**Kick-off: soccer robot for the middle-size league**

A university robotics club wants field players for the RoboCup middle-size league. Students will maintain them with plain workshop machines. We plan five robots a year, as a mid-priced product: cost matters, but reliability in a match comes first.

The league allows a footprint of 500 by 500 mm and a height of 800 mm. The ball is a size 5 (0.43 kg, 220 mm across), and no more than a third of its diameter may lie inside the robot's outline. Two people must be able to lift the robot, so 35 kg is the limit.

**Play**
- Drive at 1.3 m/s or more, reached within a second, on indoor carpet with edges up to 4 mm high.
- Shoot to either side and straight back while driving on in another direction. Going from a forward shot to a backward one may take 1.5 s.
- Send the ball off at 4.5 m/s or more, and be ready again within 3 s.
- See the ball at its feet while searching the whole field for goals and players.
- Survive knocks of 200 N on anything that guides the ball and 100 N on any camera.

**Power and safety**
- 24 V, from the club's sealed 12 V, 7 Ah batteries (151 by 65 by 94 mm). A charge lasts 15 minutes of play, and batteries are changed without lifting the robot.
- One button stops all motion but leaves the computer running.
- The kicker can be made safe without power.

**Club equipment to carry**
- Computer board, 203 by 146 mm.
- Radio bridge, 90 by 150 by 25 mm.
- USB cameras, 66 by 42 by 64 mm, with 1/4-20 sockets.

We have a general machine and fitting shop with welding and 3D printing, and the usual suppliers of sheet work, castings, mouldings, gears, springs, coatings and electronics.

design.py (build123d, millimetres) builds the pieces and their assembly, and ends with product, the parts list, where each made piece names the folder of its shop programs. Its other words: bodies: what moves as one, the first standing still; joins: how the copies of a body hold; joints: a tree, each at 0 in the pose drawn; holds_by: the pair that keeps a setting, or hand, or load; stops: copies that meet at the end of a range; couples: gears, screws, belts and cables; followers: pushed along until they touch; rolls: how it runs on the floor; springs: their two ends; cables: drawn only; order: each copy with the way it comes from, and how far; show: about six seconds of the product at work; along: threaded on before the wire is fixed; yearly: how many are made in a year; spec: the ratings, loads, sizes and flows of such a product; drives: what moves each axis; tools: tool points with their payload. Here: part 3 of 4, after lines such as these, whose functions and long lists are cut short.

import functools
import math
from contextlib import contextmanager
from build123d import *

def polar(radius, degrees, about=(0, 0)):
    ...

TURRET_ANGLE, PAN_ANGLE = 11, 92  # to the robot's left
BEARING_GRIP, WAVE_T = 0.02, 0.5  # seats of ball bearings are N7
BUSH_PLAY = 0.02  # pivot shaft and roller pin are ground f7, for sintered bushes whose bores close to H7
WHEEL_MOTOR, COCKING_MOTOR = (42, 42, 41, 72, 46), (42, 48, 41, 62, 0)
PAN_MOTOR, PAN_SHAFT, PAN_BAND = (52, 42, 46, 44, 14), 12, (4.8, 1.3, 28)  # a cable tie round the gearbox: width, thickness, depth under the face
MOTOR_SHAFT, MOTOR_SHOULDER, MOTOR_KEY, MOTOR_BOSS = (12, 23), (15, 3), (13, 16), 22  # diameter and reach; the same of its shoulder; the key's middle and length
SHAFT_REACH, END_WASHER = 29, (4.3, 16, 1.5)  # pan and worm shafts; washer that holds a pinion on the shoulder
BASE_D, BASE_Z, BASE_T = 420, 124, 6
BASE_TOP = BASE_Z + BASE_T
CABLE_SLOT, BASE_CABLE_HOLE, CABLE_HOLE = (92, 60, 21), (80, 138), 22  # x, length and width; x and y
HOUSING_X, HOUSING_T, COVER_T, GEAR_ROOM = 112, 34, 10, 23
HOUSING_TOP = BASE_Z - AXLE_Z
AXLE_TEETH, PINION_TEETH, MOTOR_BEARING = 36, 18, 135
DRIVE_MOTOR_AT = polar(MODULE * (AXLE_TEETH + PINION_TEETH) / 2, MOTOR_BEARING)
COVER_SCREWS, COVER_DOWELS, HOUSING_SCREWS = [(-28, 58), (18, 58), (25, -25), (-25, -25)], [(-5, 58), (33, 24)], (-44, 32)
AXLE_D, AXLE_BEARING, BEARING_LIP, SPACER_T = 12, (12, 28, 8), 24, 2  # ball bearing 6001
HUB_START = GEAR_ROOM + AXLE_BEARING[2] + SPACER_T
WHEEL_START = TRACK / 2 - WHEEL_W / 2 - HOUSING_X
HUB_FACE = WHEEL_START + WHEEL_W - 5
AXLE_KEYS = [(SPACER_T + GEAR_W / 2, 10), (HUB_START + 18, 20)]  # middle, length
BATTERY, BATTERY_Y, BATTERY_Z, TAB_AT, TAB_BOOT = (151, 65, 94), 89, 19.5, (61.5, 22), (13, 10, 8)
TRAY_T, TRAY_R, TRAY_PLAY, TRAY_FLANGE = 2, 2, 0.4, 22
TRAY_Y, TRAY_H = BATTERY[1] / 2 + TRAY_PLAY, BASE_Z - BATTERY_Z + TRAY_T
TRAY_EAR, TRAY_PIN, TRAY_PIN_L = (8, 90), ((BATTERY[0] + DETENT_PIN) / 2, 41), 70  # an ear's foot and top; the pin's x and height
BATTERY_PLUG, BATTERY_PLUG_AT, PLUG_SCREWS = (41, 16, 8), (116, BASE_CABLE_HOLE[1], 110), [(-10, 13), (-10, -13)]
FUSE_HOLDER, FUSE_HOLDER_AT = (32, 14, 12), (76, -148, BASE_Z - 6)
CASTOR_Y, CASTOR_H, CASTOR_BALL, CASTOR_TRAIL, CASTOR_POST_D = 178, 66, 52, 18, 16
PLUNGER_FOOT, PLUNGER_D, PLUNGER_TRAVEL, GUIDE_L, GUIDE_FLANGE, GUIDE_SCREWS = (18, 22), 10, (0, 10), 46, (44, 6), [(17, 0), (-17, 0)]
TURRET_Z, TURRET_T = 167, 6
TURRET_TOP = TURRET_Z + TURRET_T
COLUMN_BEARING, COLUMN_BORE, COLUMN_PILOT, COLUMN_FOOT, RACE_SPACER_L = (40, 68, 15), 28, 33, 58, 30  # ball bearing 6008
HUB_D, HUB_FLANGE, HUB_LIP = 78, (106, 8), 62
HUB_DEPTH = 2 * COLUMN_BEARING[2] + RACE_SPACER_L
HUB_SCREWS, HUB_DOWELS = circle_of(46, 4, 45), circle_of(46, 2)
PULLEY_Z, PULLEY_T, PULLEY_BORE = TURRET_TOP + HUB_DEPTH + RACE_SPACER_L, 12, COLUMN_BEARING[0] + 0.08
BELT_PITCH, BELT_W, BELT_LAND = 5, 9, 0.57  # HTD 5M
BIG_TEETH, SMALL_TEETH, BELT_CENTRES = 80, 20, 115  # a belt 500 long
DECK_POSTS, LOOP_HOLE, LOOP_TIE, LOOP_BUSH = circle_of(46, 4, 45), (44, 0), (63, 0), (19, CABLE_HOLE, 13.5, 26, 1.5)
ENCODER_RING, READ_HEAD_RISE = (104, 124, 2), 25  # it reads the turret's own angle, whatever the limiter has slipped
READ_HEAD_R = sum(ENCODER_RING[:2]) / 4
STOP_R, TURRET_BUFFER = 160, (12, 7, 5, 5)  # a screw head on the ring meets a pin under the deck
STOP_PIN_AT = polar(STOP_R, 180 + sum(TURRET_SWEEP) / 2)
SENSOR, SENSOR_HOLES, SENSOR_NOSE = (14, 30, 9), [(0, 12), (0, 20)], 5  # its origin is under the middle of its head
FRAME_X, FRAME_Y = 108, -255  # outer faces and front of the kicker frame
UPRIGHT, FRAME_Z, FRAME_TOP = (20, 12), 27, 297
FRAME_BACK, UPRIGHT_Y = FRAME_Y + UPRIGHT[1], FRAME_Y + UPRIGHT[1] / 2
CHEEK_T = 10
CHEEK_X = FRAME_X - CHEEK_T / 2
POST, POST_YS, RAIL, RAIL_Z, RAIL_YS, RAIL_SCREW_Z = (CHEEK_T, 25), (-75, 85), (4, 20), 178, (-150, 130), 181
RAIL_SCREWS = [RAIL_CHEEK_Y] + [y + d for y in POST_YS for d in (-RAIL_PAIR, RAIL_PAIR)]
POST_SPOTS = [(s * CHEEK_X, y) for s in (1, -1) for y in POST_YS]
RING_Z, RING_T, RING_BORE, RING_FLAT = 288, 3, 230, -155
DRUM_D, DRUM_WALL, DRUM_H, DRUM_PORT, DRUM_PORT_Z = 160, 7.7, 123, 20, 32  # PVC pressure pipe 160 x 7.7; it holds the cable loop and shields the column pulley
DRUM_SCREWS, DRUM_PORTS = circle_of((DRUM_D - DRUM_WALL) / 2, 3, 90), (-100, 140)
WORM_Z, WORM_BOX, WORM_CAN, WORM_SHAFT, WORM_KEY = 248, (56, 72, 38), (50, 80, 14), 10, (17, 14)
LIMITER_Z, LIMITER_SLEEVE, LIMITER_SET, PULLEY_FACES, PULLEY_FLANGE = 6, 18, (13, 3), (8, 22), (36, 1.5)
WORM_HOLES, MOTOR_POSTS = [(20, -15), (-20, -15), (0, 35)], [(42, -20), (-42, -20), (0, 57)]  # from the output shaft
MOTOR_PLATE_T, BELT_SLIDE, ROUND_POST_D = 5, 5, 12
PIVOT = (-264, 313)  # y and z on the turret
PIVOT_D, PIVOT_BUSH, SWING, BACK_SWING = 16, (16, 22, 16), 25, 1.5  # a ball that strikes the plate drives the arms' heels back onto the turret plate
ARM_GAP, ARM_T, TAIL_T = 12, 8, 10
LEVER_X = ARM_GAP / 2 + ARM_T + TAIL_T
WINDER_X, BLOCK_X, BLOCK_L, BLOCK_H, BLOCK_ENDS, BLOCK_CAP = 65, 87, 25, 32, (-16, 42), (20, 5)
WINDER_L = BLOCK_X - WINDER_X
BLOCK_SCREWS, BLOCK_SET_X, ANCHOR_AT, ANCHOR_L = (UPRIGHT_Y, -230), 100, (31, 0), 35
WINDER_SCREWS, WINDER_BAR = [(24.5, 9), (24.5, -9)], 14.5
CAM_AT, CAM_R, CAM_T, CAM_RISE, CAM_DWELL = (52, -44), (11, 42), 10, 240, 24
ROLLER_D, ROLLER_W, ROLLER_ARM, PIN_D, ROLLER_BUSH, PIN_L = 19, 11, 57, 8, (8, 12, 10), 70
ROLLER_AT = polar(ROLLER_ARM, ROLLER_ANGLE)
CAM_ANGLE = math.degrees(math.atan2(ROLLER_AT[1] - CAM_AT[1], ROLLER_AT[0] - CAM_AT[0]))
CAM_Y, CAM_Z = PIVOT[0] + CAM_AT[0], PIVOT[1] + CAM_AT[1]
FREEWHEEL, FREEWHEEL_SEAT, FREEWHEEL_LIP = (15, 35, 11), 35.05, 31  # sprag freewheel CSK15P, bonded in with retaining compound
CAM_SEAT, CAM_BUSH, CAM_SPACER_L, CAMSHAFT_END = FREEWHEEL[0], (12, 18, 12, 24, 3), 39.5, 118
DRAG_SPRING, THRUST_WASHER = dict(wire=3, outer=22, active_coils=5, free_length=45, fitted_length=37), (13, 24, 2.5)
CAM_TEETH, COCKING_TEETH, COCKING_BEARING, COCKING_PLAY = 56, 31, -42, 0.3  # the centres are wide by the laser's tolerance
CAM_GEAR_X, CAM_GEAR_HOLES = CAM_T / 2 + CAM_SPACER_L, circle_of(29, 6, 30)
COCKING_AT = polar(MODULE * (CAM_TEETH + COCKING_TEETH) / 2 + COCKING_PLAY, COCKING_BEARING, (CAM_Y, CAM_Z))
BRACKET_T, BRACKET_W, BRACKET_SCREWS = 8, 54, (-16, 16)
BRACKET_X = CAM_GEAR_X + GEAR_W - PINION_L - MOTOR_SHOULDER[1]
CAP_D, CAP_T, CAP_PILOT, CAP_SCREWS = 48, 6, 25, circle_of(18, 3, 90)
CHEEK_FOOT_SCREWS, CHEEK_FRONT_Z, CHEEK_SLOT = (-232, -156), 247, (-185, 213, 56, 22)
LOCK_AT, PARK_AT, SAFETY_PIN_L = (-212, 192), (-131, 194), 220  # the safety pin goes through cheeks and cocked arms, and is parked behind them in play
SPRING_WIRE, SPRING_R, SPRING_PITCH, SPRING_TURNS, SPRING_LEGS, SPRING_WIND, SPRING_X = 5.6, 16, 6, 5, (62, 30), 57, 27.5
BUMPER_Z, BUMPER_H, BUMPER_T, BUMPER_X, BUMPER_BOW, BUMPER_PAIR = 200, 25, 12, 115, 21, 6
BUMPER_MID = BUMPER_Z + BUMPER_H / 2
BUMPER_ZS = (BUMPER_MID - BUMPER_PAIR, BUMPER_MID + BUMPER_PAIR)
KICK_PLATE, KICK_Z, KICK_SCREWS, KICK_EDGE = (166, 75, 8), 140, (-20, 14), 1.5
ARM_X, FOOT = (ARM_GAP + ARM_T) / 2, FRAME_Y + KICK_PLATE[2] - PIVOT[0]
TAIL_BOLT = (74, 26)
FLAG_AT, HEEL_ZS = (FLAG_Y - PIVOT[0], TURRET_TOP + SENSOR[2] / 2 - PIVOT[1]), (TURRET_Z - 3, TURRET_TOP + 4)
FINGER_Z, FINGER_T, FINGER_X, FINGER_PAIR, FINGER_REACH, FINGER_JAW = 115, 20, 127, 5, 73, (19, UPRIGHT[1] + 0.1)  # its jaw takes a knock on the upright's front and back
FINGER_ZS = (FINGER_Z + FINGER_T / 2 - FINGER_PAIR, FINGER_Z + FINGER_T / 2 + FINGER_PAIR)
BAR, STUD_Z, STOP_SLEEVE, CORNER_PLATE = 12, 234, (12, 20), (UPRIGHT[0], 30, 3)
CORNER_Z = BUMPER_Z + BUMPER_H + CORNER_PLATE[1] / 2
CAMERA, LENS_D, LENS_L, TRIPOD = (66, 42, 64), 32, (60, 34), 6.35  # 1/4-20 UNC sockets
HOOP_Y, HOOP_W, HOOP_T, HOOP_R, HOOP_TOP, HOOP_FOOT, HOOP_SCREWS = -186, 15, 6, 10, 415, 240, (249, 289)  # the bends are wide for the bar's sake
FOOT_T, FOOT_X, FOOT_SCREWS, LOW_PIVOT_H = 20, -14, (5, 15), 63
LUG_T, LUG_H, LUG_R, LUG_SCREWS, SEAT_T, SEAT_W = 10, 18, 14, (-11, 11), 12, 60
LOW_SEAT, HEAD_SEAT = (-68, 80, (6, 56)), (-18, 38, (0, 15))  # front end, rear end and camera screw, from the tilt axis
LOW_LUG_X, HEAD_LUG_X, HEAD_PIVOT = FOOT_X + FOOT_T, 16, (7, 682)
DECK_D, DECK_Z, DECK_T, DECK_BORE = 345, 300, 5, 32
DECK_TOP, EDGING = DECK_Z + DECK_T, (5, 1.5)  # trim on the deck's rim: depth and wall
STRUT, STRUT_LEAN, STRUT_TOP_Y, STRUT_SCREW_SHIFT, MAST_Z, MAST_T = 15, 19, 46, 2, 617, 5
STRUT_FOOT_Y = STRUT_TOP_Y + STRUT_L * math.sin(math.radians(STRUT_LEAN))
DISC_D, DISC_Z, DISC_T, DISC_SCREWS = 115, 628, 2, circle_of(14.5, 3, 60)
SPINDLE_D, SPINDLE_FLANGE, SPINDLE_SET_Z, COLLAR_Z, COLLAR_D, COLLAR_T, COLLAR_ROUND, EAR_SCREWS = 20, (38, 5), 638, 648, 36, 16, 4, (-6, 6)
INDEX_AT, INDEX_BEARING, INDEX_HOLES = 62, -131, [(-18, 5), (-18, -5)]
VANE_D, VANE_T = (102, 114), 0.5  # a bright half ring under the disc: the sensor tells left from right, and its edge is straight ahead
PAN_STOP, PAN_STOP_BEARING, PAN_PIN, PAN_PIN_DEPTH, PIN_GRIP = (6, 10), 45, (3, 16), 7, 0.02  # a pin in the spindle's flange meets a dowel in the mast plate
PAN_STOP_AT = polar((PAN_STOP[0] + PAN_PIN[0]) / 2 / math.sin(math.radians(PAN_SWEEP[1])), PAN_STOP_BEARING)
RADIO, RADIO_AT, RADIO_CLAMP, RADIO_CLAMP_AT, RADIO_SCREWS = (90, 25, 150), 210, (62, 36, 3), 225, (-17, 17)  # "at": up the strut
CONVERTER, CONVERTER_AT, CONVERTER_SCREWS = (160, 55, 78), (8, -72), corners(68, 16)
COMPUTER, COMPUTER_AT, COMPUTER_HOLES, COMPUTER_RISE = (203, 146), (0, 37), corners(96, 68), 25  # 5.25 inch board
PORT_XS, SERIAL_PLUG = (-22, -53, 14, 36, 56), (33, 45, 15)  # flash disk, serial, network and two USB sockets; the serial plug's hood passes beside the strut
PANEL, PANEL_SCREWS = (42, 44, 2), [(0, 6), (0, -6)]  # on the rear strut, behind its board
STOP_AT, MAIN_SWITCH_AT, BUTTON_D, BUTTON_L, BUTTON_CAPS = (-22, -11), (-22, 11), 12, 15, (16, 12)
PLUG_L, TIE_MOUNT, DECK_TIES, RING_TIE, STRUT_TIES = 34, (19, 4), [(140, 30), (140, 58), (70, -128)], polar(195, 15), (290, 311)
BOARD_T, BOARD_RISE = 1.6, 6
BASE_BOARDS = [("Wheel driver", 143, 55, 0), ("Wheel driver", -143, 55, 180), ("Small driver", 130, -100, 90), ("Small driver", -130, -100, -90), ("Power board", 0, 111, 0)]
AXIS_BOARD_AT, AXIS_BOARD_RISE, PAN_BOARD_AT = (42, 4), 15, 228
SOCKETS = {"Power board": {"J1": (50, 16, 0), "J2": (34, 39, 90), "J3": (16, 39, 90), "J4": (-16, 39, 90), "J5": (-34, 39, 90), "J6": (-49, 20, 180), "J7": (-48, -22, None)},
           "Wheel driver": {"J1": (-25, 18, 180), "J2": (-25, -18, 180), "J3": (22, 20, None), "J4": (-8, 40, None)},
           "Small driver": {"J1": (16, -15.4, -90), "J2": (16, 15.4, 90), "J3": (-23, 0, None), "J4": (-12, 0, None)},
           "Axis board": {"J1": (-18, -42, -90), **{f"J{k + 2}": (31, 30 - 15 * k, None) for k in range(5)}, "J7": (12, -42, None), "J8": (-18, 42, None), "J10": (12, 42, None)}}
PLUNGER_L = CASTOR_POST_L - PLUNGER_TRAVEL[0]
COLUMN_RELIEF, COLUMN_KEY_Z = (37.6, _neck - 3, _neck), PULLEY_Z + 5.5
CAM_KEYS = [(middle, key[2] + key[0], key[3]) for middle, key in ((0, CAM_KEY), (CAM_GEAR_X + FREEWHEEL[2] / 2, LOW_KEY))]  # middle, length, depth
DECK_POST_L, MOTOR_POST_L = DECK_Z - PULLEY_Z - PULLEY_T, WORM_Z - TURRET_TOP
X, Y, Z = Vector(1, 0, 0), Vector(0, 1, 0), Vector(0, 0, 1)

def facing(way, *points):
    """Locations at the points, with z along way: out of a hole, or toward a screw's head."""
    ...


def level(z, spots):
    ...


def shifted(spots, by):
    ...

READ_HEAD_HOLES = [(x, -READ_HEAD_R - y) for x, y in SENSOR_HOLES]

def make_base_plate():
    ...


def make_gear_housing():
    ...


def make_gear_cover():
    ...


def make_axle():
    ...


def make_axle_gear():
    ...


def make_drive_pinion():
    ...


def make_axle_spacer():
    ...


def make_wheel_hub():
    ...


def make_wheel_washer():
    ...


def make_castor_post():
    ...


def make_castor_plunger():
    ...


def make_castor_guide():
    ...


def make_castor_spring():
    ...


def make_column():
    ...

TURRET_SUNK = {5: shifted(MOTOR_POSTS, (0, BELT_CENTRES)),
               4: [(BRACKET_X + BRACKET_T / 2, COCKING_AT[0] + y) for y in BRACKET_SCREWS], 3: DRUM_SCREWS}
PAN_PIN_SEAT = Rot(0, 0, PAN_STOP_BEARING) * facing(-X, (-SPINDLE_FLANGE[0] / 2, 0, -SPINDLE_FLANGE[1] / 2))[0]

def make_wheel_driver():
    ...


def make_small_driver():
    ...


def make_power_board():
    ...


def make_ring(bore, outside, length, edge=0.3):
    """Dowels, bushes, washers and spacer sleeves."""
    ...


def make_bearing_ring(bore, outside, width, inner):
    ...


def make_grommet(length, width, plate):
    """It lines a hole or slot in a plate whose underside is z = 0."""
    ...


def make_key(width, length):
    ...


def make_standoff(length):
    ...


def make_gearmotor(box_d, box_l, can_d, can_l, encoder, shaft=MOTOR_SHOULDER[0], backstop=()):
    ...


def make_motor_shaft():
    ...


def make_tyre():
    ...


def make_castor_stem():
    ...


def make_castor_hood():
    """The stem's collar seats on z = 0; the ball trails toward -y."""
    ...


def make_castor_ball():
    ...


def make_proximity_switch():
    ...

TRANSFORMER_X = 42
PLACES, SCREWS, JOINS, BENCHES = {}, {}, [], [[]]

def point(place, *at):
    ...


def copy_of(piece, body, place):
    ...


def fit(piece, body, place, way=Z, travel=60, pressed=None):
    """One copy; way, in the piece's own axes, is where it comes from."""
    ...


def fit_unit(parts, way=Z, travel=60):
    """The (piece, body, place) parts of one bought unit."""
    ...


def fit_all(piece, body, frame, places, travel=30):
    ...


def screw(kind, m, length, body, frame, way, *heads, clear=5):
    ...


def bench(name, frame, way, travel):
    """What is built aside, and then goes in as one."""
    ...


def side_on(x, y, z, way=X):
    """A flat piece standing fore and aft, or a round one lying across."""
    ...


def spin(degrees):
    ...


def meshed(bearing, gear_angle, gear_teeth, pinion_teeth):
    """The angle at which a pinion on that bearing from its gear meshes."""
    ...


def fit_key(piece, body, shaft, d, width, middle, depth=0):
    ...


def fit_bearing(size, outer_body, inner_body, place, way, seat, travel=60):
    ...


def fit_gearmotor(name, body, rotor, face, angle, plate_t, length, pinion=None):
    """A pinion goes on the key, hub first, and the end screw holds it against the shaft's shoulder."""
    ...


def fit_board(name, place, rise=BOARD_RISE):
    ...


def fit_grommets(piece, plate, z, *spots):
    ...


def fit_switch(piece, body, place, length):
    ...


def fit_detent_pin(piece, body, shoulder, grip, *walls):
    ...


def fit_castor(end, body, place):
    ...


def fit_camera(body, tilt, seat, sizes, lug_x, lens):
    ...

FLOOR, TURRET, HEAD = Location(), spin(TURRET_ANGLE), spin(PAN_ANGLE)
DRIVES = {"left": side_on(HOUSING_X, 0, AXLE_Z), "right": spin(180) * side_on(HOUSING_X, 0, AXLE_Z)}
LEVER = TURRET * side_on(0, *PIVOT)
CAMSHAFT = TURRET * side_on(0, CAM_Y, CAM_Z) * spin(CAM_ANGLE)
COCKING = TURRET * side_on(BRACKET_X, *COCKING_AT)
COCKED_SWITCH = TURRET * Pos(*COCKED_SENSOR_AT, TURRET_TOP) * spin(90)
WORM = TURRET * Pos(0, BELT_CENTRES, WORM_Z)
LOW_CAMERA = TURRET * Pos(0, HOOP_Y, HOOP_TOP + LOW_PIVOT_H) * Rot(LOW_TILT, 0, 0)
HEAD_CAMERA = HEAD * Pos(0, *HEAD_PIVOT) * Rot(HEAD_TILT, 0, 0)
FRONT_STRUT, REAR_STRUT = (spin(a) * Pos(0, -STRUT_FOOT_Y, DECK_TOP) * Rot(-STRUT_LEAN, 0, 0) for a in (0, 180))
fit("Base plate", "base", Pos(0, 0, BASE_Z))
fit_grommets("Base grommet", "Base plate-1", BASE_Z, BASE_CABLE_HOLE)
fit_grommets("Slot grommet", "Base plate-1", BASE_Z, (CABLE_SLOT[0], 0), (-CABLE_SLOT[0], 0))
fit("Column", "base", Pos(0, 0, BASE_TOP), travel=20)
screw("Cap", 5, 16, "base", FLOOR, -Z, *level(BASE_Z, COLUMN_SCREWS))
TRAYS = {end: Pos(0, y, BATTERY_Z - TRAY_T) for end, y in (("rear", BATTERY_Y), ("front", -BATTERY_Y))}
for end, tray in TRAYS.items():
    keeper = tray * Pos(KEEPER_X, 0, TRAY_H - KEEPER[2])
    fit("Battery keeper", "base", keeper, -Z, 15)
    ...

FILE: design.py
for side, drive in DRIVES.items():
    wheel, rotor, axle = side + " wheel", side + " motor", drive * spin(MOTOR_BEARING)
    with bench(side + " drive", FLOOR, -Z, 130):
        housing = fit("Gear housing", "base", drive)
        fit_bearing(6001, "base", wheel, drive * Pos(0, 0, GEAR_ROOM), -Z, housing, 40)
        dowels = [fit("Dowel 4x16", "base", drive * Pos(*at, -8), -Z, 15, [housing]) for at in COVER_DOWELS]
        with bench(side + " axle", drive, -Z, 90):
            fit("Axle", wheel, axle)
            fit_key("Key 4x10", wheel, axle, AXLE_D, 4, AXLE_KEYS[0][0])
            fit("Axle gear", wheel, axle * Pos(0, 0, SPACER_T), -Z, 30)
            fit("Axle spacer", wheel, axle, -Z, 15)
        with bench(side + " cover", drive, -Z, 35):
            cover = fit("Gear cover", "base", drive)
            fit_bearing(6001, "base", wheel, drive * Pos(0, 0, -AXLE_BEARING[2]), Z, cover, 15)
            angle = meshed(MOTOR_BEARING, MOTOR_BEARING, AXLE_TEETH, PINION_TEETH)
            fit_gearmotor("Wheel motor", "base", rotor, drive * Pos(*DRIVE_MOTOR_AT, -COVER_T), angle, COVER_T, 16, "Drive pinion")
        screw("Cap", 4, 20, "base", drive, -Z, *level(-COVER_T, COVER_SCREWS))
        fit("Axle spacer", wheel, axle * Pos(0, 0, HUB_START - SPACER_T), travel=50)
        fit_key("Key 4x20", wheel, axle, AXLE_D, 4, AXLE_KEYS[1][0])
        with bench(wheel, drive, Z, 50):
            hub = fit("Wheel hub", wheel, axle)
            JOINS.append([fit("Tyre", wheel, axle * Pos(0, 0, WHEEL_START), travel=50), hub, "glue"])
        fit("Wheel washer", wheel, axle * Pos(0, 0, HUB_FACE), travel=15)
        screw("Countersunk", 6, 16, wheel, axle, Z, (0, 0, HUB_FACE + 5))
    screw("Countersunk", 6, 20, "base", drive, Y, *[(x, HOUSING_TOP + BASE_T, HOUSING_T / 2) for x in HOUSING_SCREWS])
FRONT_CASTOR, REAR_CASTOR = Pos(0, -CASTOR_Y, CASTOR_H), Pos(0, CASTOR_Y, CASTOR_H) * spin(180)
fit("Castor post", "base", FRONT_CASTOR, -Z, 20)
screw("Countersunk", 6, 20, "base", FLOOR, Z, (0, -CASTOR_Y, BASE_TOP))
fit_castor("front", "base", FRONT_CASTOR)
with bench("sprung post", FLOOR, -Z, 25):
    fit("Castor plunger", "plunger", REAR_CASTOR)
    fit("Castor spring", "base", REAR_CASTOR * Pos(0, 0, PLUNGER_FOOT[1]), travel=45)
    fit("Castor guide", "base", Pos(0, CASTOR_Y, BASE_Z), travel=55)
    fit("Washer M6", "plunger", REAR_CASTOR * Pos(0, 0, PLUNGER_L), travel=10)
    screw("Button", 6, 12, "plunger", REAR_CASTOR, Z, (0, 0, PLUNGER_L + 1.6))
screw("Button", 4, 12, "base", FLOOR, -Z, *level(BASE_Z - GUIDE_FLANGE[1], shifted(GUIDE_SCREWS, (0, CASTOR_Y))))
fit_castor("rear", "plunger", REAR_CASTOR)
fit_all(f"Standoff {READ_HEAD_RISE}", "base", FLOOR, facing(Z, *level(BASE_TOP, READ_HEAD_HOLES)), 12)
READ_HEAD = Pos(0, -READ_HEAD_R, BASE_TOP + READ_HEAD_RISE) * spin(180)
fit_switch("Read head", "base", READ_HEAD, 10)
for name, x, y, angle in BASE_BOARDS:
    fit_board(name, Pos(x, y, BASE_TOP) * spin(angle))

# ---- Turret and kicker
with bench("turret", FLOOR, Z, 280):
    plate = fit("Turret plate", "turret", TURRET * Pos(0, 0, TURRET_Z))
    JOINS.append([fit("Encoder ring", "turret", TURRET * Pos(0, 0, TURRET_Z - ENCODER_RING[2]), -Z, 15), plate, "glue"])
    for at in HUB_DOWELS:
        fit("Dowel 4x12", "turret", TURRET * Pos(*at, TURRET_Z), travel=15, pressed=[plate])
    with bench("hub", FLOOR, Z, 20):
        seat = TURRET * Pos(0, 0, TURRET_TOP)
        hub = fit("Turret hub", "turret", seat)
        fit_bearing(6008, "turret", "base", seat * Pos(0, 0, HUB_DEPTH - COLUMN_BEARING[2]), -Z, hub, 70)
        fit("Outer spacer", "turret", seat * Pos(0, 0, COLUMN_BEARING[2]), -Z, 55)
        fit("Inner spacer", "base", seat * Pos(0, 0, COLUMN_BEARING[2]), -Z, 55)
        fit_bearing(6008, "turret", "base", seat, -Z, hub, 25)
    screw("Cap", 5, 14, "turret", TURRET, Z, *level(TURRET_TOP + HUB_FLANGE[1], HUB_SCREWS))
    fit_switch("Cocked switch", "turret", COCKED_SWITCH, 12)
    fit("Cable drum", "turret", seat, travel=75)
    screw("Countersunk", 3, 16, "turret", TURRET, -Z, *level(TURRET_Z, DRUM_SCREWS))
    with bench("cocking drive", FLOOR, Z, 60):
        fit("Motor bracket", "turret", COCKING)
        angle = meshed(COCKING_BEARING, CAM_ANGLE, CAM_TEETH, COCKING_TEETH)
        fit_gearmotor("Cocking motor", "turret", "cocking motor", COCKING, angle, BRACKET_T, 16, "Cocking pinion")
    screw("Countersunk", 4, 16, "turret", TURRET, -Z, *level(TURRET_Z, TURRET_SUNK[4]))
    for s in (-1, 1):
        if s > 0:
            with bench("cam shaft", TURRET, X, 250):
                fit("Camshaft", "cam", CAMSHAFT)
                fit_key("Cam key", "cam", CAMSHAFT, CAM_SEAT, 5, CAM_KEYS[0][0])
                fit("Cam", "cam", CAMSHAFT * Pos(0, 0, -CAM_T / 2), travel=130)
                fit("Cam spacer", "cam", CAMSHAFT * Pos(0, 0, CAM_T / 2), travel=120)
                fit_key("Low key", "cam", CAMSHAFT, CAM_SEAT, 5, *CAM_KEYS[1][::2])
                wheel = CAMSHAFT * Pos(0, 0, CAM_GEAR_X)
                with bench("gear and freewheel", CAMSHAFT, Z, 80):
                    gear = fit("Cam gear", "cam gear", wheel)
                    JOINS.append([fit_unit([("Freewheel", "cam gear", wheel), ("Freewheel inner", "cam", wheel)], -Z, 15)[0], gear, "glue"])
                fit("Drag spring", "cam", wheel * Pos(0, 0, FREEWHEEL[2]), travel=70)
                fit("Washer M12", "cam", wheel * Pos(0, 0, FREEWHEEL[2] + DRAG_SPRING["fitted_length"]), travel=30)
        fit("Cheek", "turret", TURRET * side_on(s * CHEEK_X - CHEEK_T / 2, 0, 0), s * Z, 30)
        screw("Button", 5, 16, "turret", TURRET, -Z, *[(s * CHEEK_X, y, TURRET_Z) for y in CHEEK_FOOT_SCREWS])
        cap = TURRET * side_on(s * FRAME_X, CAM_Y, CAM_Z, s * X) * spin(90 - 90 * s)
        with bench(f"bearing cap {2 - (s < 0)}", cap, Z, 30):
            held = fit("Bearing cap", "turret", cap)
            fit("Cam bush", "turret", cap * Pos(0, 0, -CHEEK_T) * Rot(180, 0, 0), travel=15, pressed=[held])
        screw("Button", 4, 16, "turret", cap, Z, *level(CAP_T, CAP_SCREWS))
    for x, y in POST_SPOTS:
        fit("Turret post", "turret", TURRET * Pos(x, y, TURRET_TOP), travel=20)
        screw("Button", 5, 16, "turret", TURRET, -Z, (x, y, TURRET_Z))
    for s in (1, -1):
        fit("Side rail", "turret", TURRET * Pos(s * (FRAME_X + RAIL[0] / 2), 0, RAIL_Z), s * X, 20)
        screw("Button", 4, 12, "turret", TURRET, s * X, *[(s * (FRAME_X + RAIL[0]), y, RAIL_SCREW_Z) for y in RAIL_SCREWS])
        fit("Upright", "turret", TURRET * Pos(s * (FRAME_X - UPRIGHT[0] / 2), UPRIGHT_Y, FRAME_Z) * spin(90 - 90 * s), -s * Y, 20)
        corner = Plane((s * (FRAME_X - UPRIGHT[0] / 2), FRAME_Y - CORNER_PLATE[2] * (s < 0), CORNER_Z), x_dir=s * X, z_dir=-s * Y).location
        fit("Corner plate", "turret", TURRET * corner, s * Z, 15)
        screw("Button", 5, 25, "turret", TURRET, -Y, (s * CHEEK_X, FRAME_Y - CORNER_PLATE[2], CHEEK_FRONT_Z))
        fit("Stop sleeve", "turret", TURRET * side_on(s * FRAME_X, UPRIGHT_Y, STUD_Z, s * X), travel=15)
        screw("Button", 6, 30, "turret", TURRET, s * X, (s * (FRAME_X + STOP_SLEEVE[1]), UPRIGHT_Y, STUD_Z))
        fit("Finger", "turret", TURRET * Pos(s * FRAME_X, FRAME_Y, FINGER_Z + FINGER_T * (s < 0)) * Rot(0, 90 - 90 * s, 0), X, 30)
        fit_all("Washer M4", "turret", TURRET, facing(s * X, *[(s * FINGER_X, UPRIGHT_Y, z) for z in FINGER_ZS]), 10)
        screw("Button", 4, 30, "turret", TURRET, s * X, *[(s * (FINGER_X + 0.8), UPRIGHT_Y, z) for z in FINGER_ZS])
    fit("Bottom bar", "turret", TURRET * Pos(0, UPRIGHT_Y, FRAME_Z + BAR / 2), -Y, 20)
    for s in (1, -1):
        screw("Button", 5, 30, "turret", TURRET, s * X, (s * FRAME_X, UPRIGHT_Y, FRAME_Z + BAR / 2))
    # The springs go in slack, with the winding blocks tipped up. Only when the pivot blocks and the buffers are screwed down is each spring wound, by 49 N on the safety pin.
    with bench("kicker", TURRET, Vector(0, -1, 0.3), 130):
        with bench("lever", LEVER, Z, 0):
            with bench("roller", LEVER, Z, 0):
                roller = fit("Roller", "roller", LEVER * Pos(*ROLLER_AT, -ROLLER_W / 2))
                fit("Roller bush", "roller", LEVER * Pos(*ROLLER_AT, -ROLLER_BUSH[2] / 2), travel=15, pressed=[roller])
            pin = fit("Roller pin", "kicker", LEVER * Pos(*ROLLER_AT, -PIN_L / 2), travel=50)
            for s in (1, -1):
                arm = fit("Kick arm", "kicker", LEVER * Pos(0, 0, s * ARM_X - ARM_T / 2), s * Z, 35, [pin])
                tail = fit("Tail plate", "kicker", LEVER * Pos(0, 0, s * (LEVER_X - TAIL_T / 2) - TAIL_T / 2), s * Z, 30, [pin])
                fit("Pivot bush", "kicker", LEVER * Pos(0, 0, s * (LEVER_X + 0.5 - PIVOT_BUSH[2] / 2) - PIVOT_BUSH[2] / 2), s * Z, 25, [arm, tail])
            fit("Tail sleeve", "kicker", LEVER * Pos(*TAIL_BOLT, -ARM_GAP / 2), Y, 25)
            screw("Button", 5, 55, "kicker", LEVER, Z, (*TAIL_BOLT, LEVER_X))
            fit_all("Lock nut M5", "kicker", LEVER, facing(-Z, (*TAIL_BOLT, -LEVER_X)), 12)
            screw("Button", 4, 8, "kicker", LEVER, -Z, (*FLAG_AT, -ARM_X - ARM_T / 2))
            face = TURRET * Pos(0, FRAME_Y + KICK_PLATE[2], KICK_Z) * Rot(90, 0, 0)
            fit("Kick plate", "kicker", face, travel=20)
            screw("Countersunk", 4, 16, "kicker", face, Z, *[(s * ARM_X, y, KICK_PLATE[2]) for s in (1, -1) for y in KICK_SCREWS])
        fit("Pivot shaft", "turret", LEVER * Pos(0, 0, -BLOCK_X - BLOCK_L), travel=205)
        for s, spring in ((1, "Left spring"), (-1, "Right spring")):
            fit("Spring arbor", "turret", TURRET * side_on(s * (LEVER_X + 0.7), *PIVOT, s * X), travel=95)
            fit(spring, "turret", LEVER * Pos(0, 0, s * SPRING_X), s * Z, 95)
            winder, block = (TURRET * side_on(s * x, *PIVOT, s * X) for x in (WINDER_X, BLOCK_X))
            with bench(f"winding block {1 + (s < 0)}", winder, Z, 70):
                held = fit("Winding block", "turret", winder)
                fit("Anchor pin", "turret", winder * Pos(*ANCHOR_AT, WINDER_L - ANCHOR_L), -Z, 25, [held])
            fit("Pivot block", "turret", block, travel=30)
            screw("Set", 5, 8, "turret", block, -X, (BLOCK_ENDS[0] + BUSH_PLAY / 2 + 0.02, 0, BLOCK_SET_X - BLOCK_X))
    screw("Button", 5, 45, "turret", TURRET, Z, *[(s * CHEEK_X, BLOCK_SCREWS[0], FRAME_TOP + BLOCK_H) for s in (1, -1)])
    for s in (1, -1):
        fit("Block cap", "turret", TURRET * Pos(s * CHEEK_X, BLOCK_SCREWS[1], FRAME_TOP + BLOCK_H + BLOCK_CAP[1] * (s < 0)) * Rot(0, 90 - 90 * s, 0), s * Z, 10)
    screw("Button", 5, 50, "turret", TURRET, Z, *[(s * CHEEK_X, BLOCK_SCREWS[1], FRAME_TOP + BLOCK_H + BLOCK_CAP[1]) for s in (1, -1)])
    with bench("bowed bar", TURRET, -Y, 40):
        fit("Bowed bar", "turret", TURRET * Pos(0, FRAME_Y, BUMPER_Z))
        fit_all("Kick buffer", "turret", TURRET, facing(Y, *[(s * ARM_X, FRAME_Y - BUMPER_BOW, BUMPER_MID) for s in (1, -1)]), 25)
    screw("Button", 5, 35, "turret", TURRET, -Y, *[(s * CHEEK_X, FRAME_Y - BUMPER_T, z) for s in (1, -1) for z in BUMPER_ZS])
    for block in PLACES["Pivot block"]:
        screw("Button", 5, 40, "turret", block, Z, *level(BLOCK_L, WINDER_SCREWS))
    fit_detent_pin("Safety pin", "turret", TURRET * side_on(-FRAME_X, *PARK_AT, -X), SAFETY_PIN_L, "Cheek-1", "Cheek-2")
    for x, y in MOTOR_POSTS:
        fit("Motor post", "turret", WORM * Pos(x, y, -MOTOR_POST_L), travel=20)
        screw("Countersunk", 5, 16, "turret", TURRET, -Z, (x, BELT_CENTRES + y, TURRET_Z))
    with bench("turret drive", FLOOR, Z, 100):
        fit("Motor plate", "turret", WORM)
        fit_unit([("Turret motor", "turret", WORM), ("Turret motor shaft", "turret motor", WORM)], -Z, 40)
        screw("Button", 5, 12, "turret", WORM, Z, *level(MOTOR_PLATE_T, WORM_HOLES))
        fit_key("Key 3x14", "turret motor", WORM, WORM_SHAFT, 3, WORM_KEY[0])
        limiter = WORM * Pos(0, 0, LIMITER_Z)
        fit_unit([("Torque limiter", "turret motor", limiter), ("Motor pulley", "motor pulley", limiter)], travel=30)
        screw("Set", 4, 8, "turret motor", limiter, Y, (0, *LIMITER_SET))
    screw("Button", 5, 12, "turret", WORM, Z, *level(MOTOR_PLATE_T, MOTOR_POSTS))
fit("Inner spacer", "base", Pos(0, 0, PULLEY_Z - RACE_SPACER_L), travel=65)
fit_key("Key 4x10", "base", FLOOR, COLUMN_BEARING[0], 4, COLUMN_KEY_Z)
fit("Column pulley", "base", Pos(0, 0, PULLEY_Z), travel=35)
fit("Loop bush", "base", Pos(*LOOP_HOLE, PULLEY_Z + PULLEY_T), travel=20, pressed=["Column pulley-1"])
fit("Column nut", "base", Pos(0, 0, PULLEY_Z + PULLEY_T), travel=20)
fit("Belt", "turret", TURRET * Pos(0, 0, PULLEY_Z + (PULLEY_T - BELT_W) / 2), travel=50)
with bench("ring", FLOOR, Z, 70):
    fit("Upper ring", "turret", TURRET * Pos(0, 0, RING_Z))
    screw("Cap", 6, 10, "turret", TURRET, Z, (STOP_R, 0, RING_Z + RING_T))
    fit_all("Lock nut M6", "turret", TURRET, facing(-Z, (STOP_R, 0, RING_Z)), 12)
screw("Button", 5, 12, "turret", TURRET, Z, *level(RING_Z + RING_T, POST_SPOTS))

# ---- Deck and mast
fit_all("Deck post", "base", FLOOR, facing(Z, *level(PULLEY_Z + PULLEY_T, DECK_POSTS)), 30)
with bench("deck", FLOOR, Z, 70):
    fit("Deck", "base", Pos(0, 0, DECK_Z))
    BENCHES[-1].append({"put": [edging := copy_of("Deck edging", "base", Pos(0, 0, DECK_Z))], "in_place": "wound"})
    JOINS.append([edging, "Deck-1", "glue"])
    fit_grommets("Column grommet", "Deck-1", DECK_Z, (0, 0))
    fit_grommets("Loop grommet", "Deck-1", DECK_Z, LOOP_HOLE)
    fit_all("Turret buffer", "base", FLOOR, facing(-Z, (*STOP_PIN_AT, DECK_Z)), 12)
    converter = Pos(*CONVERTER_AT, DECK_TOP)
    fit_unit([("Converter", "base", converter), ("Converter transformer", "base", converter * Pos(TRANSFORMER_X, 15 - CONVERTER[1] / 2, 6))], travel=20)
    screw("Countersunk", 4, 10, "base", FLOOR, -Z, *level(DECK_Z, shifted(CONVERTER_SCREWS, CONVERTER_AT)))
    fit("Strut", "base", FRONT_STRUT, -Y + Z / 2, 20)
    with bench("rear strut", FLOOR, Z + Y, 30):
        fit("Strut", "base", REAR_STRUT)
        PAN_BOARD = REAR_STRUT * Plane((0, STRUT / 2, PAN_BOARD_AT), x_dir=-X, z_dir=Y).location
        fit_board("Small driver", PAN_BOARD)
    screw("Countersunk", 5, 16, "base", FLOOR, -Z, *[(0, s * (STRUT_FOOT_Y - STRUT_SCREW_SHIFT), DECK_Z) for s in (1, -1)])
screw("Countersunk", 5, 40, "base", FLOOR, Z, *level(DECK_TOP, DECK_POSTS))
computer = Pos(*COMPUTER_AT, DECK_TOP + COMPUTER_RISE)
fit_all(f"Standoff {COMPUTER_RISE}", "base", computer, facing(Z, *level(-COMPUTER_RISE, COMPUTER_HOLES)), 12)
PORTS = computer * Pos(25, 64, BOARD_T)
board, sink, ports = fit_unit([("Computer", "base", computer), ("Processor sink", "base", computer * Pos(-50, 5, BOARD_T)), ("Computer ports", "base", PORTS)], X, 220)
JOINS.extend([[sink, board, "glue"], [ports, board, "solder"]])
screw("Pan", 3, 5, "base", computer, Z, *level(BOARD_T, COMPUTER_HOLES))
SERIAL = PORTS * Pos(PORT_XS[1], 7, 7.5)
fit("Serial plug", "base", SERIAL, Y, 10)
AXIS_BOARD = computer * Pos(*AXIS_BOARD_AT, BOARD_T)
fit_board("Axis board", AXIS_BOARD, AXIS_BOARD_RISE)
BUTTONS = REAR_STRUT * Plane((0, -STRUT / 2 - PANEL[2], PAN_BOARD_AT), x_dir=X, z_dir=-Y).location
with bench("switch panel", BUTTONS, Z, 30):
    fit("Switch panel", "base", BUTTONS * Pos(0, 0, -PANEL[2]))
    for button, at in (("Stop button", STOP_AT), ("Main switch", MAIN_SWITCH_AT)):
        fit(button, "base", BUTTONS * Pos(*at, 0), travel=20)
        fit(button + " nut", "base", BUTTONS * Pos(*at, -PANEL[2] - 2.5), -Z, 20)
screw("Pan", 3, 8, "base", BUTTONS, Z, *level(0, PANEL_SCREWS))
INDEX = spin(INDEX_BEARING) * Pos(INDEX_AT, 0, MAST_Z)
with bench("mast top", FLOOR, Z, 120):
    fit("Mast plate", "base", Pos(0, 0, MAST_Z))
    fit("Dowel 6x10", "base", Pos(*PAN_STOP_AT, MAST_Z), travel=15, pressed=["Mast plate-1"])
    fit_gearmotor("Pan motor", "base", "head", Pos(0, 0, MAST_Z), PAN_ANGLE, MAST_T, 12)
    JOINS.append([fit("Cable tie", "base", Pos(0, 0, MAST_Z - PAN_BAND[2]) * spin(45), -Z, 90), "Pan motor-1", "tie"])
    fit("Index sensor", "base", INDEX, -Z, 20)
    screw("Pan", 3, 8, "base", INDEX, -Z, *level(-3, INDEX_HOLES))
screw("Button", 5, 16, "base", FLOOR, Z, *[(0, s * (STRUT_TOP_Y + STRUT_SCREW_SHIFT), MAST_Z + MAST_T) for s in (1, -1)])
RADIO_PLACE = FRONT_STRUT * Pos(0, STRUT / 2, RADIO_AT)
fit("Radio", "base", RADIO_PLACE, X, 110)
clamp = FRONT_STRUT * Pos(0, -STRUT / 2, RADIO_CLAMP_AT) * Rot(90, 0, 0)
fit("Radio clamp", "base", clamp, travel=20)
screw("Button", 4, 25, "base", clamp, Z, *[(x, 0, RADIO_CLAMP[2]) for x in RADIO_SCREWS])

# ---- Head and low camera
with bench("spindle", FLOOR, Z, 30):
    fit("Pan spindle", "head", HEAD * Pos(0, 0, DISC_Z))
    fit("Dowel 3x16", "head", HEAD * Pos(0, 0, DISC_Z) * PAN_PIN_SEAT * Pos(0, 0, -PAN_PIN_DEPTH), travel=15, pressed=["Pan spindle-1"])
    fit("Index disc", "head", HEAD * Pos(0, 0, DISC_Z), travel=45)
    JOINS.append([fit("Index vane", "head", HEAD * spin(INDEX_BEARING) * Pos(0, 0, DISC_Z - VANE_T), -Z, 10), "Index disc-1", "glue"])
    screw("Button", 3, 6, "head", HEAD, Z, *level(DISC_Z + DISC_T, DISC_SCREWS))
screw("Set", 4, 5, "head", HEAD, X, (SPINDLE_D / 2, 0, SPINDLE_SET_Z))
fit("Head collar", "head", HEAD * Pos(0, 0, COLLAR_Z), travel=25)
screw("Cap", 5, 10, "head", HEAD, -X, (1 - SPINDLE_D / 2 - 10, 0, COLLAR_Z + COLLAR_T / 2))
fit("Head ear", "head", HEAD * side_on(HEAD_LUG_X + LUG_T, *HEAD_PIVOT), travel=20)
screw("Button", 4, 20, "head", HEAD, X, *[(HEAD_LUG_X + 2 * LUG_T, y, COLLAR_Z + COLLAR_T / 2) for y in EAR_SCREWS])
with bench("head camera", HEAD, -X, 80):
    fit_camera("head camera", HEAD_CAMERA, "Head seat", HEAD_SEAT, HEAD_LUG_X, "Long lens")
fit_all("Wave washer", "head camera", HEAD_CAMERA, facing(X, (HEAD_LUG_X + 2 * LUG_T, 0, 0)), 10)
screw("Button", 6, 20, "head camera", HEAD_CAMERA, X, (HEAD_LUG_X + 2 * LUG_T + WAVE_T, 0, 0))
with bench("hoop", FLOOR, Z, 120):
    fit("Hoop", "turret", TURRET * Pos(0, HOOP_Y, HOOP_TOP))
    fit("Camera foot", "turret", TURRET * side_on(FOOT_X, HOOP_Y, HOOP_TOP + LOW_PIVOT_H), Y, 20)
    screw("Button", 4, 16, "turret", TURRET, -Z, *[(FOOT_X + x, HOOP_Y, HOOP_TOP - HOOP_T) for x in FOOT_SCREWS])
for s in (1, -1):
    screw("Button", 4, 16, "turret", TURRET, s * X, *[(s * FRAME_X, HOOP_Y, z) for z in HOOP_SCREWS])
with bench("low camera", TURRET, X, 80):
    fit_camera("low camera", LOW_CAMERA, "Low seat", LOW_SEAT, LOW_LUG_X, "Short lens")
fit_all("Wave washer", "low camera", LOW_CAMERA, facing(-X, (FOOT_X, 0, 0)), 10)
screw("Cap", 6, 30, "low camera", LOW_CAMERA, -X, (FOOT_X - WAVE_T, 0, 0))

TIES = [("base", "Deck-1", Pos(*at, DECK_TOP)) for at in DECK_TIES] + [("turret", "Upper ring-1", TURRET * Pos(*RING_TIE, RING_Z + RING_T))]
TIES += [("base", "Strut-2", REAR_STRUT * side_on(-STRUT / 2, 0, z, -X)) for z in STRUT_TIES]
for body, plate, place in TIES:
    JOINS.append([fit("Tie mount", body, place, travel=8), plate, "glue"])

# ---- Batteries: they slide in from the side with the robot standing
for k, (tray, side, far_wall) in enumerate(zip(TRAYS.values(), (1, -1), ("Tray half-1", "Battery tray-2")), 1):
    with bench(f"battery {k}", FLOOR, X, 290):
        battery = fit("Battery", "base", tray * Pos(0, 0, TRAY_T))
        for boot in fit_all("Terminal boot", "base", tray, [Pos(TAB_AT[0], s * TAB_AT[1], TRAY_T + BATTERY[2]) for s in (1, -1)], 10):
            JOINS.append([boot, battery, "press"])
    shoulder = Plane((TRAY_PIN[0], side * (TRAY_Y + TRAY_T), TRAY_PIN[1]), x_dir=side * Z, z_dir=side * Y).location
    fit_detent_pin("Battery pin", "base", tray * shoulder, TRAY_PIN_L, far_wall)
JOINS.append([fit("Fuse holder", "base", Pos(FUSE_HOLDER_AT), -Z, 20), "Base plate-1", "glue"])
fit("Battery plug", "base", Pos(BATTERY_PLUG_AT), -Z, 20)
screw("Pan", 3, 8, "base", FLOOR, -Z, *level(BASE_Z - 3, shifted(PLUG_SCREWS, BATTERY_PLUG_AT)))


def placed(name, piece):
    return [place * piece for place in PLACES[name]]


# ======== Cables
PALE, GREY, BLACK_LEAD, RED, BROWN, ORANGE, YELLOW = (colour + " plastic" for colour in ("#d9d3b6", "#8a9299", "#1a1a1a", "#b02a22", "#6b3a22", "#c8622a", "#c9b844"))
CABLES = []
UNDER_BASE, UNDER_COMPUTER, ON_BASE, ON_DECK = 110, 317, BASE_TOP + 12, DECK_TOP + 4
LOOP_LOW, LOOP_HIGH = TURRET_TOP + DRUM_PORT_Z, 246


def lead(d, finish, *way):
    """A cable along corner points. A name among them changes the body, a number the largest radius that the corners take, and None starts the next length."""
    body, most, points = "base", 3.3 * d, []
    for k, item in enumerate(way):
        if item is None:
            lead(d, finish, body, most, *way[k + 1:])
            break
        if isinstance(item, str):
            body = item
        elif isinstance(item, (int, float)):
            most = item
        else:
            points.append((body, most, Vector(*item)))
    legs = [b[2] - a[2] for a, b in zip(points, points[1:])]
    turns = [0, *[math.tan(math.radians(a.get_angle(b)) / 2) for a, b in zip(legs, legs[1:])], 0]
    room = [leg.length / (turns[k] + turns[k + 1] + 1e-9) for k, leg in enumerate(legs)]
    through = []
    for k, (body, most, at) in enumerate(points):
        sides = range(max(k - 1, 0), min(k + 1, len(legs)))
        reach = min(most, *[room[j] for j in sides]) * turns[k]
        for j in sides:
            spot = at + legs[j].normalized() * (reach if j == k else -reach)
            if through and k == len(legs) and (spot - Vector(*through[-1][1])).length < 2:
                through.pop()
            if not through or (spot - Vector(*through[-1][1])).length >= 2:
                through.append([body, [round(v, 1) for v in spot], [round(v, 3) for v in legs[j].normalized()]])
    CABLES.append({"d": d, "finish": finish, "through": through})


def out_of(board, copy, socket, reach=15, beside=0):
    """A socket's mouth, and a point so far before it."""
    x, y, mouth = SOCKETS[board][socket]
    way, start = (Z, Vector(x, y + beside, BOARD_T + 8)) if mouth is None else (Vector(*polar(1, mouth)), Vector(*polar(5, mouth, polar(beside, mouth + 90, (x, y))), BOARD_T + 4.4))
    return [point(PLACES[board][copy], *spot) for spot in (start, start + way * reach)]


def into(*socket, **more):
    return out_of(*socket, **more)[::-1]


def on(frame, *points):
    return [point(frame, *at) for at in points]


def up_column(lane, top=UNDER_COMPUTER):
    return [(*polar(9, 40 * lane), z) for z in (UNDER_BASE, top)]


def down_slot(side, y, z=ON_BASE + 4):
    return [(side * CABLE_SLOT[0], y, height) for height in (z, UNDER_BASE)]


def drum_loop(lane, port, rise, top=UNDER_COMPUTER):
    """Down the loop hole, round the hub, back in a rolling bend, and out of the drum's port."""
    radius, hole, out = 46 + 4.5 * lane, polar(6, 180 - 72 * lane, LOOP_HOLE), DRUM_PORTS[port] + TURRET_ANGLE
    bend, low = max(out + 120, 135), LOOP_LOW + rise
    arc = lambda start, end, z: [(*polar(radius, start + (end - start) * k / count), z) for count in [max(round(abs(end - start) / 45), 1)] for k in range(count + 1)]
    return [(*hole, top), (*hole, LOOP_HIGH), 60, *arc(45, bend, LOOP_HIGH), "turret", *arc(bend, out + 45, low), 13, (*polar(radius + 3, out), low), (*polar(DRUM_D / 2 + 22, out), low), 25]


def plugged(start, end):
    """A straight run with a plug and socket in its middle."""
    start, end = Vector(start), Vector(end)
    place = Plane((start + end) / 2, x_dir=(end - start).cross(Z), z_dir=start - end).location
    fit("Inline plug", "base", place, Y, 15)
    return start, point(place, 0, 0, PLUG_L / 2), None, point(place, 0, 0, -PLUG_L / 2), end


def coil(frame, radius, turns, pitch):
    return on(frame, *[(*polar(radius + 3 * (k // 6 % 2), 60 * k), pitch * k / 6) for k in range(round(6 * turns) + 1)])


# Batteries in series, through their fuse and plug, and the feed of the four drivers on the base
# Each battery's plus tab is its rear one. The red lead ends on pin 2 of the power board's J1, the black one on pin 1
TAB_X, TAB_Z, OUTER_TAB, INNER_TAB = TAB_AT[0], BATTERY_Z + BATTERY[2] + 5, BATTERY_Y + TAB_AT[1], BATTERY_Y - TAB_AT[1]
pole = lambda end, side: Vector(BATTERY_PLUG_AT) + (end * BATTERY_PLUG[0] / 2, side * BATTERY_PLUG[1] / 4, 0)
fuse_end = lambda end: Vector(FUSE_HOLDER_AT) + X * end * FUSE_HOLDER[0] / 2
lead(4.5, BROWN, (TAB_X + 4, -OUTER_TAB, TAB_Z), (108, -OUTER_TAB, TAB_Z), (108, *FUSE_HOLDER_AT[1:]), fuse_end(1), None,
     fuse_end(-1), (44, *FUSE_HOLDER_AT[1:]), (44, OUTER_TAB, TAB_Z), (TAB_X - 4, OUTER_TAB, TAB_Z))
lead(4.5, RED, (TAB_X, 3 - INNER_TAB, TAB_Z), (TAB_X, 20, TAB_Z), (76, 48, TAB_Z), (76, 100, TAB_Z), (152, 100, TAB_Z), (152, *tuple(pole(1, -1))[1:]), pole(1, -1))
lead(4.5, BLACK_LEAD, (TAB_X + 4, INNER_TAB, TAB_Z + 2), (120, INNER_TAB, TAB_Z), (158, 88, TAB_Z - 6), (158, *tuple(pole(1, 1))[1:]), pole(1, 1))

for finish, side in ((RED, -1), (BLACK_LEAD, 1)):
    rising = BASE_CABLE_HOLE[0], pole(-1, side).Y
    lead(4.5, finish, pole(-1, side), (*rising, BATTERY_PLUG_AT[2]), (*rising, ON_BASE + 4), *into("Power board", 0, "J1", 6, beside=3.6 * side))
lead(4, RED, *out_of("Power board", 0, "J2"), (94, 162, ON_BASE), (96, 120, ON_BASE), *into("Wheel driver", 0, "J1", 17))
lead(4, RED, *out_of("Power board", 0, "J5"), (-92, 162, ON_BASE), (-96, 120, ON_BASE), *into("Wheel driver", 1, "J1", 17))
lead(4, RED, *out_of("Power board", 0, "J3", 24), 20, (100, 168, 136), (104, 110, 134), (104, -2, 134), (165, -3, 136), (204, 14, 140), *plugged((200, -22, 137), (176, -88, 137)), *into("Small driver", 0, "J1", 10))
lead(4, RED, *out_of("Power board", 0, "J4", 24), 20, (-100, 168, 136), (-104, 110, 134), (-104, -2, 134), (-198, -2, 136), (-190, -68, 136), *into("Small driver", 1, "J1", 18))

# Wheel motors and encoders; each has its driver on the side where its socket is
for k, (drive, side) in enumerate(zip(DRIVES.values(), (-1, 1))):
    for d, finish, socket, across in ((4, BROWN, "J2", -4), (3, GREY, "J4", 4)):
        start = on(drive, (DRIVE_MOTOR_AT[0] + across, DRIVE_MOTOR_AT[1] + 9, -COVER_T - WHEEL_MOTOR[1] - sum(WHEEL_MOTOR[3:]) - 5))[0]
        y = side * (20 - across)
        slot = [(side * (CABLE_SLOT[0] + 1), y, z) for z in (start[2], ON_BASE if socket == "J2" else 158)]
        lead(d, finish, start, (side * 72, *start[1:]), *slot, *into("Wheel driver", 1 - k, socket, (19, 6)[k] if socket == "J2" else 12.5))

# Up the column: the four drivers' control leads
for board, copy, side, y, lane, header, out, top, finish in (("Wheel driver", 0, 1, 6, 1, "J3", (130, 62), 412, YELLOW), ("Wheel driver", 1, -1, 6, 4, "J2", (126, 84), 432, BLACK_LEAD),
                                                             ("Small driver", 1, -1, -4, 5, "J5", (124, 40), 420, YELLOW), ("Small driver", 0, 1, -4, 0, "J6", (116, 26), 396, BROWN)):
    plug = out_of("Axis board", 0, header)[0]
    lead(4, finish, *out_of(board, copy, "J3", 13.5), *down_slot(side, y, 159), *up_column(lane), 30, (*out, UNDER_COMPUTER), (*out, top - 12), (*plug[:2], top), plug)

# Up the column: logic rail to the main switch, relay coils from the stop button, the pan driver's feed, and the relays' control lead
from_power = lambda beside, reach, x, y: [*out_of("Power board", 0, "J6", reach, beside), (-54 - reach, 75, ON_BASE + 8), (x, y, ON_BASE + 8), (x, y, UNDER_BASE)]
lug = lambda at, x, y: point(BUTTONS, at[0] + x, at[1] + y, 3 - BUTTON_L)
to_button = lambda at, y, x: [lug(at, x - at[0], y), lug(at, -4, y)]
up_strut = lambda x, y, z: [(x, 60, z), (x, 152 - y, z), *on(REAR_STRUT, (-x, y, 130))]
lead(3.5, ORANGE, *from_power(7.6, 13, -87, 13), *up_column(6), *up_strut(13, -4, UNDER_COMPUTER), *on(REAR_STRUT, (-41, 2, 185)), *to_button(MAIN_SWITCH_AT, -3, -41))
lead(2, YELLOW, *from_power(2.5, 18, -95, 14), *up_column(3, 312), *up_strut(10, 2, 312), lug(STOP_AT, 0, -25), lug(STOP_AT, 0, -5))
lead(4, BROWN, *from_power(-7.6, 24, -93, 22), *up_column(2), 30, (112, 92, UNDER_COMPUTER), (112, 118, 345), (92, 122, 385), *plugged((68, 123, 412), (22, 112, 464)), (16, 92, 470), *into("Small driver", 2, "J1"))
lead(2, RED, lug(MAIN_SWITCH_AT, 0, -5), lug(STOP_AT, 0, 5))
lead(3, GREY, *out_of("Power board", 0, "J7", 12), (-86, 19, 157.6), (-86, 19, UNDER_BASE - 6), (0, 0, UNDER_BASE - 6), (0, 0, 324), (108, 72, 324), (108, 72, 388), *into("Axis board", 0, "J10", 31))

# The converter, and what it feeds
CONVERTER_IN = (CONVERTER_AT[0] + CONVERTER[0] / 2 + 6, CONVERTER_AT[1] + 14, DECK_TOP + 8)
converter_out = lambda x: (x, CONVERTER_AT[1] + CONVERTER[1] / 2 + 7, DECK_TOP + 47.7)
rising, falling = [(-150, -52, 335), (-136, -60, 425)], [(-98, -58, 440), (-94, -64, 345)]
lead(3, ORANGE, *to_button(MAIN_SWITCH_AT, 3, -46)[::-1], *on(REAR_STRUT, (-46, 2, 180), (-18, 0, 130), (-18, 0, 42)), (18, 128, ON_DECK), (-108, 122, ON_DECK), (-156, -14, 314), 25, *plugged(*rising), *plugged(*falling), (-100, -90, 312), (-80, -114, ON_DECK), (66, -116, ON_DECK), (112, -92, ON_DECK), (114, *CONVERTER_IN[1:]), CONVERTER_IN)
lead(3, RED, converter_out(24), out_of("Axis board", 0, "J1")[0])
lead(3, RED, converter_out(-20), (-20, -22, DECK_TOP + 47.7), (-20, -22, DECK_TOP + COMPUTER_RISE + 9))
lead(3, GREY, converter_out(2), (2, -20, DECK_TOP + 47.7), (4, -20, 388), 25, *coil(Pos(14, -58, 387) * spin(150), 24, 1.2, 3.5), *on(RADIO_PLACE, (20, 12, -100), (20, 12, -RADIO[2] / 2)))

# Through the drum to the turret: two motors, the turret's encoder, the cocked switch and the low camera
COCKING_END = (BRACKET_X - COCKING_MOTOR[1] - COCKING_MOTOR[3] - 5, COCKING_AT[0], COCKING_AT[1] + 9)
WORM_END = (-WORM_BOX[0] / 2 - sum(WORM_CAN[1:]), BELT_CENTRES + 24, WORM_Z - WORM_BOX[2] / 2 - 7)
to_worm = lambda x, z: on(TURRET, (x, 44, z), (x, WORM_END[1], z), (*WORM_END[:2], z))
lead(3.5, BROWN, *out_of("Small driver", 0, "J2", 14), *down_slot(1, -12, ON_BASE), *up_column(8, 321), *drum_loop(2, 0, 0, 321),
     *on(TURRET, (-95, -125, 225)), 11, *on(TURRET, (-95, *COCKING_END[1:]), COCKING_END))
lead(3.5, BROWN, *out_of("Small driver", 1, "J2", 14), *down_slot(-1, -12, ON_BASE), *up_column(7, 321), *drum_loop(3, 1, -3, 321), *to_worm(-150, 212))
sensor_plug = lambda beside, y: [*out_of("Axis board", 0, "J7", 26, beside), 22, (112, y, 384), (114, y, UNDER_COMPUTER), 10]
lead(3, GREY, *sensor_plug(1, -6), *drum_loop(4, 1, 3), *to_worm(-146, 230))
lead(3, BLACK_LEAD, *sensor_plug(-1, -14), *drum_loop(1, 0, -5), 12, *on(TURRET, (-40, -116, TURRET_TOP + 4), (-62, -180, TURRET_TOP + 3)), *on(COCKED_SWITCH, (0, 39, 3), (0, SENSOR[1] - SENSOR_NOSE, 3)))
usb = lambda k, reach: on(PORTS, (PORT_XS[k], 4, 7.5), (PORT_XS[k], reach, 7.5))
camera_plug = lambda name, reach: on(PLACES[name][0], (0, CAMERA[1] / 2 + reach, 20), (0, CAMERA[1] / 2 - 4, 20))
lead(4, PALE, *usb(4, 34), 45, (138, 115, 345), (136, 100, 415), (80, 110, 432), (30, 70, 440), (70, -10, 400), (135, -18, 408), (165, -5, 365), (135, 14, 316), (100, 8, 316), 13, *drum_loop(0, 0, 5),
     *on(TURRET, (-75, -106, 205), (-124, -106, 205)), 40, *coil(TURRET * Plane((-122, -150, 238), x_dir=-Z, z_dir=-X).location, 36, 3.2, 4.4),
     60, *on(TURRET, (-134, -198, 310), (-106, -200, 366), (-80, -202, 431), (-58, -196, 498)),
     "low camera", 18, *on(PLACES["Low camera"][0], (-52, CAMERA[1] / 2 + 16, 20)), *camera_plug("Low camera", 16))

# Read head of the turret's ring encoder
lead(2.5, BLACK_LEAD, *on(READ_HEAD, (0, SENSOR[1] - SENSOR_NOSE, 3), (0, 40, 3)), (-70, -97, ON_BASE), (-104, -88, 156), *into("Small driver", 1, "J4", 12))

# Mast: pan motor, its encoder and index sensor, control lead, radio, head camera and serial link
PAN_END = MAST_Z - PAN_MOTOR[1] - sum(PAN_MOTOR[3:]) - 5
lead(2.5, RED, *out_of("Small driver", 2, "J2", 14), (34, 40, 546), 15, (32, 26, 486), (4, 9, 486), (4, 9, PAN_END))
lead(2.5, GREY, (-4, 9, PAN_END), (-4, 9, 492), *into("Small driver", 2, "J4", 24, beside=-2))
lead(2, BLACK_LEAD, *on(INDEX, (0, 0, -17), (0, 0, -32)), 20, (-44, -8, 578), (-34, 18, 505), *into("Small driver", 2, "J4", 22, beside=4))
lead(4, BLACK_LEAD, *out_of("Small driver", 2, "J3", 26), 35, (-10, 45, 455), *into("Axis board", 0, "J4", 85))
lead(5, GREY, *on(RADIO_PLACE, (25, RADIO[1], -45), (25, RADIO[1] + 25, -45)), 60, (22, 20, 472), (90, 38, 440), (122, 60, 390), (112, 140, 350), 17, *usb(2, 40)[::-1])
lead(3, GREY, *out_of("Axis board", 0, "J8", 30), (-28, 100, 386), *on(SERIAL, (0, SERIAL_PLUG[1] + 11, 36), (0, SERIAL_PLUG[1] + 11, 0), (0, SERIAL_PLUG[1], 0)))
lead(4, PALE, "head camera", 16, *camera_plug("Head camera", 20)[::-1], 40, (-52, 62, 742), (18, 66, 706), "base", (8, 76, 640), (12, 76, 574), 90, (54, 100, 514), (91, 116, 420), (108, 121, 372),
     30, *coil(Plane((99, 138, 334), x_dir=(0.7, -0.7, 0), z_dir=(0.7, 0.7, 0)).location, 22, 3.2, -4.5), 18, (58, 158, 311), (36, 148, 330), *usb(3, 27)[::-1])


if __name__ == "__main__":
    assembly = Compound(children=[
        *placed("Base plate", make_base_plate()),  # Base plate
        *placed("Base grommet", make_grommet(CABLE_HOLE, CABLE_HOLE, BASE_T)),  # Base grommet
        *placed("Slot grommet", make_grommet(*CABLE_SLOT[1:], BASE_T)),  # Slot grommet
        *placed("Column", make_column()),  # Column
        *placed("Gear housing", make_gear_housing()),  # Gear housing
        *placed("Bearing 6001 outer", make_bearing_ring(*AXLE_BEARING, inner=False)),  # Bearing 6001 outer
        *placed("Bearing 6001 inner", make_bearing_ring(*AXLE_BEARING, inner=True)),  # Bearing 6001 inner
        *placed("Dowel 4x16", make_ring(0, 4, 16, 0.4)),  # Dowel 4x16
        *placed("Axle", make_axle()),  # Axle
        *placed("Key 4x10", make_key(4, 10)),  # Key 4x10
        *placed("Axle gear", make_axle_gear()),  # Axle gear
        *placed("Axle spacer", make_axle_spacer()),  # Axle spacer
        *placed("Gear cover", make_gear_cover()),  # Gear cover
        *placed("Wheel motor", make_gearmotor(*WHEEL_MOTOR)),  # Wheel motor
        *placed("Wheel motor shaft", make_motor_shaft()),  # Wheel motor shaft
        *placed("Key 4x16", make_key(4, MOTOR_KEY[1])),  # Key 4x16
        *placed("Drive pinion", make_drive_pinion()),  # Drive pinion
        *placed("End washer", make_ring(*END_WASHER, 0)),  # End washer
        *placed("Key 4x20", make_key(4, 20)),  # Key 4x20
        *placed("Wheel hub", make_wheel_hub()),  # Wheel hub
        *placed("Tyre", make_tyre()),  # Tyre
        *placed("Wheel washer", make_wheel_washer()),  # Wheel washer
        *placed("Castor post", make_castor_post()),  # Castor post
        *placed("Castor stem", make_castor_stem()),  # Castor stem
        *placed("Castor hood", make_castor_hood()),  # Castor hood
        *placed("Castor ball", make_castor_ball()),  # Castor ball
        *placed("Castor plunger", make_castor_plunger()),  # Castor plunger
        *placed("Castor spring", make_castor_spring()),  # Castor spring
        *placed("Castor guide", make_castor_guide()),  # Castor guide
        *placed("Washer M6", make_ring(6.4, 12, 1.6, 0)),  # Washer M6
        *placed("Read head", make_proximity_switch()),  # Read head
        *placed("Standoff 6", make_standoff(6)),  # Standoff 6
        *placed("Wheel driver", make_wheel_driver()),  # Wheel driver
        *placed("Small driver", make_small_driver()),  # Small driver
        *placed("Power board", make_power_board()),  # Power board
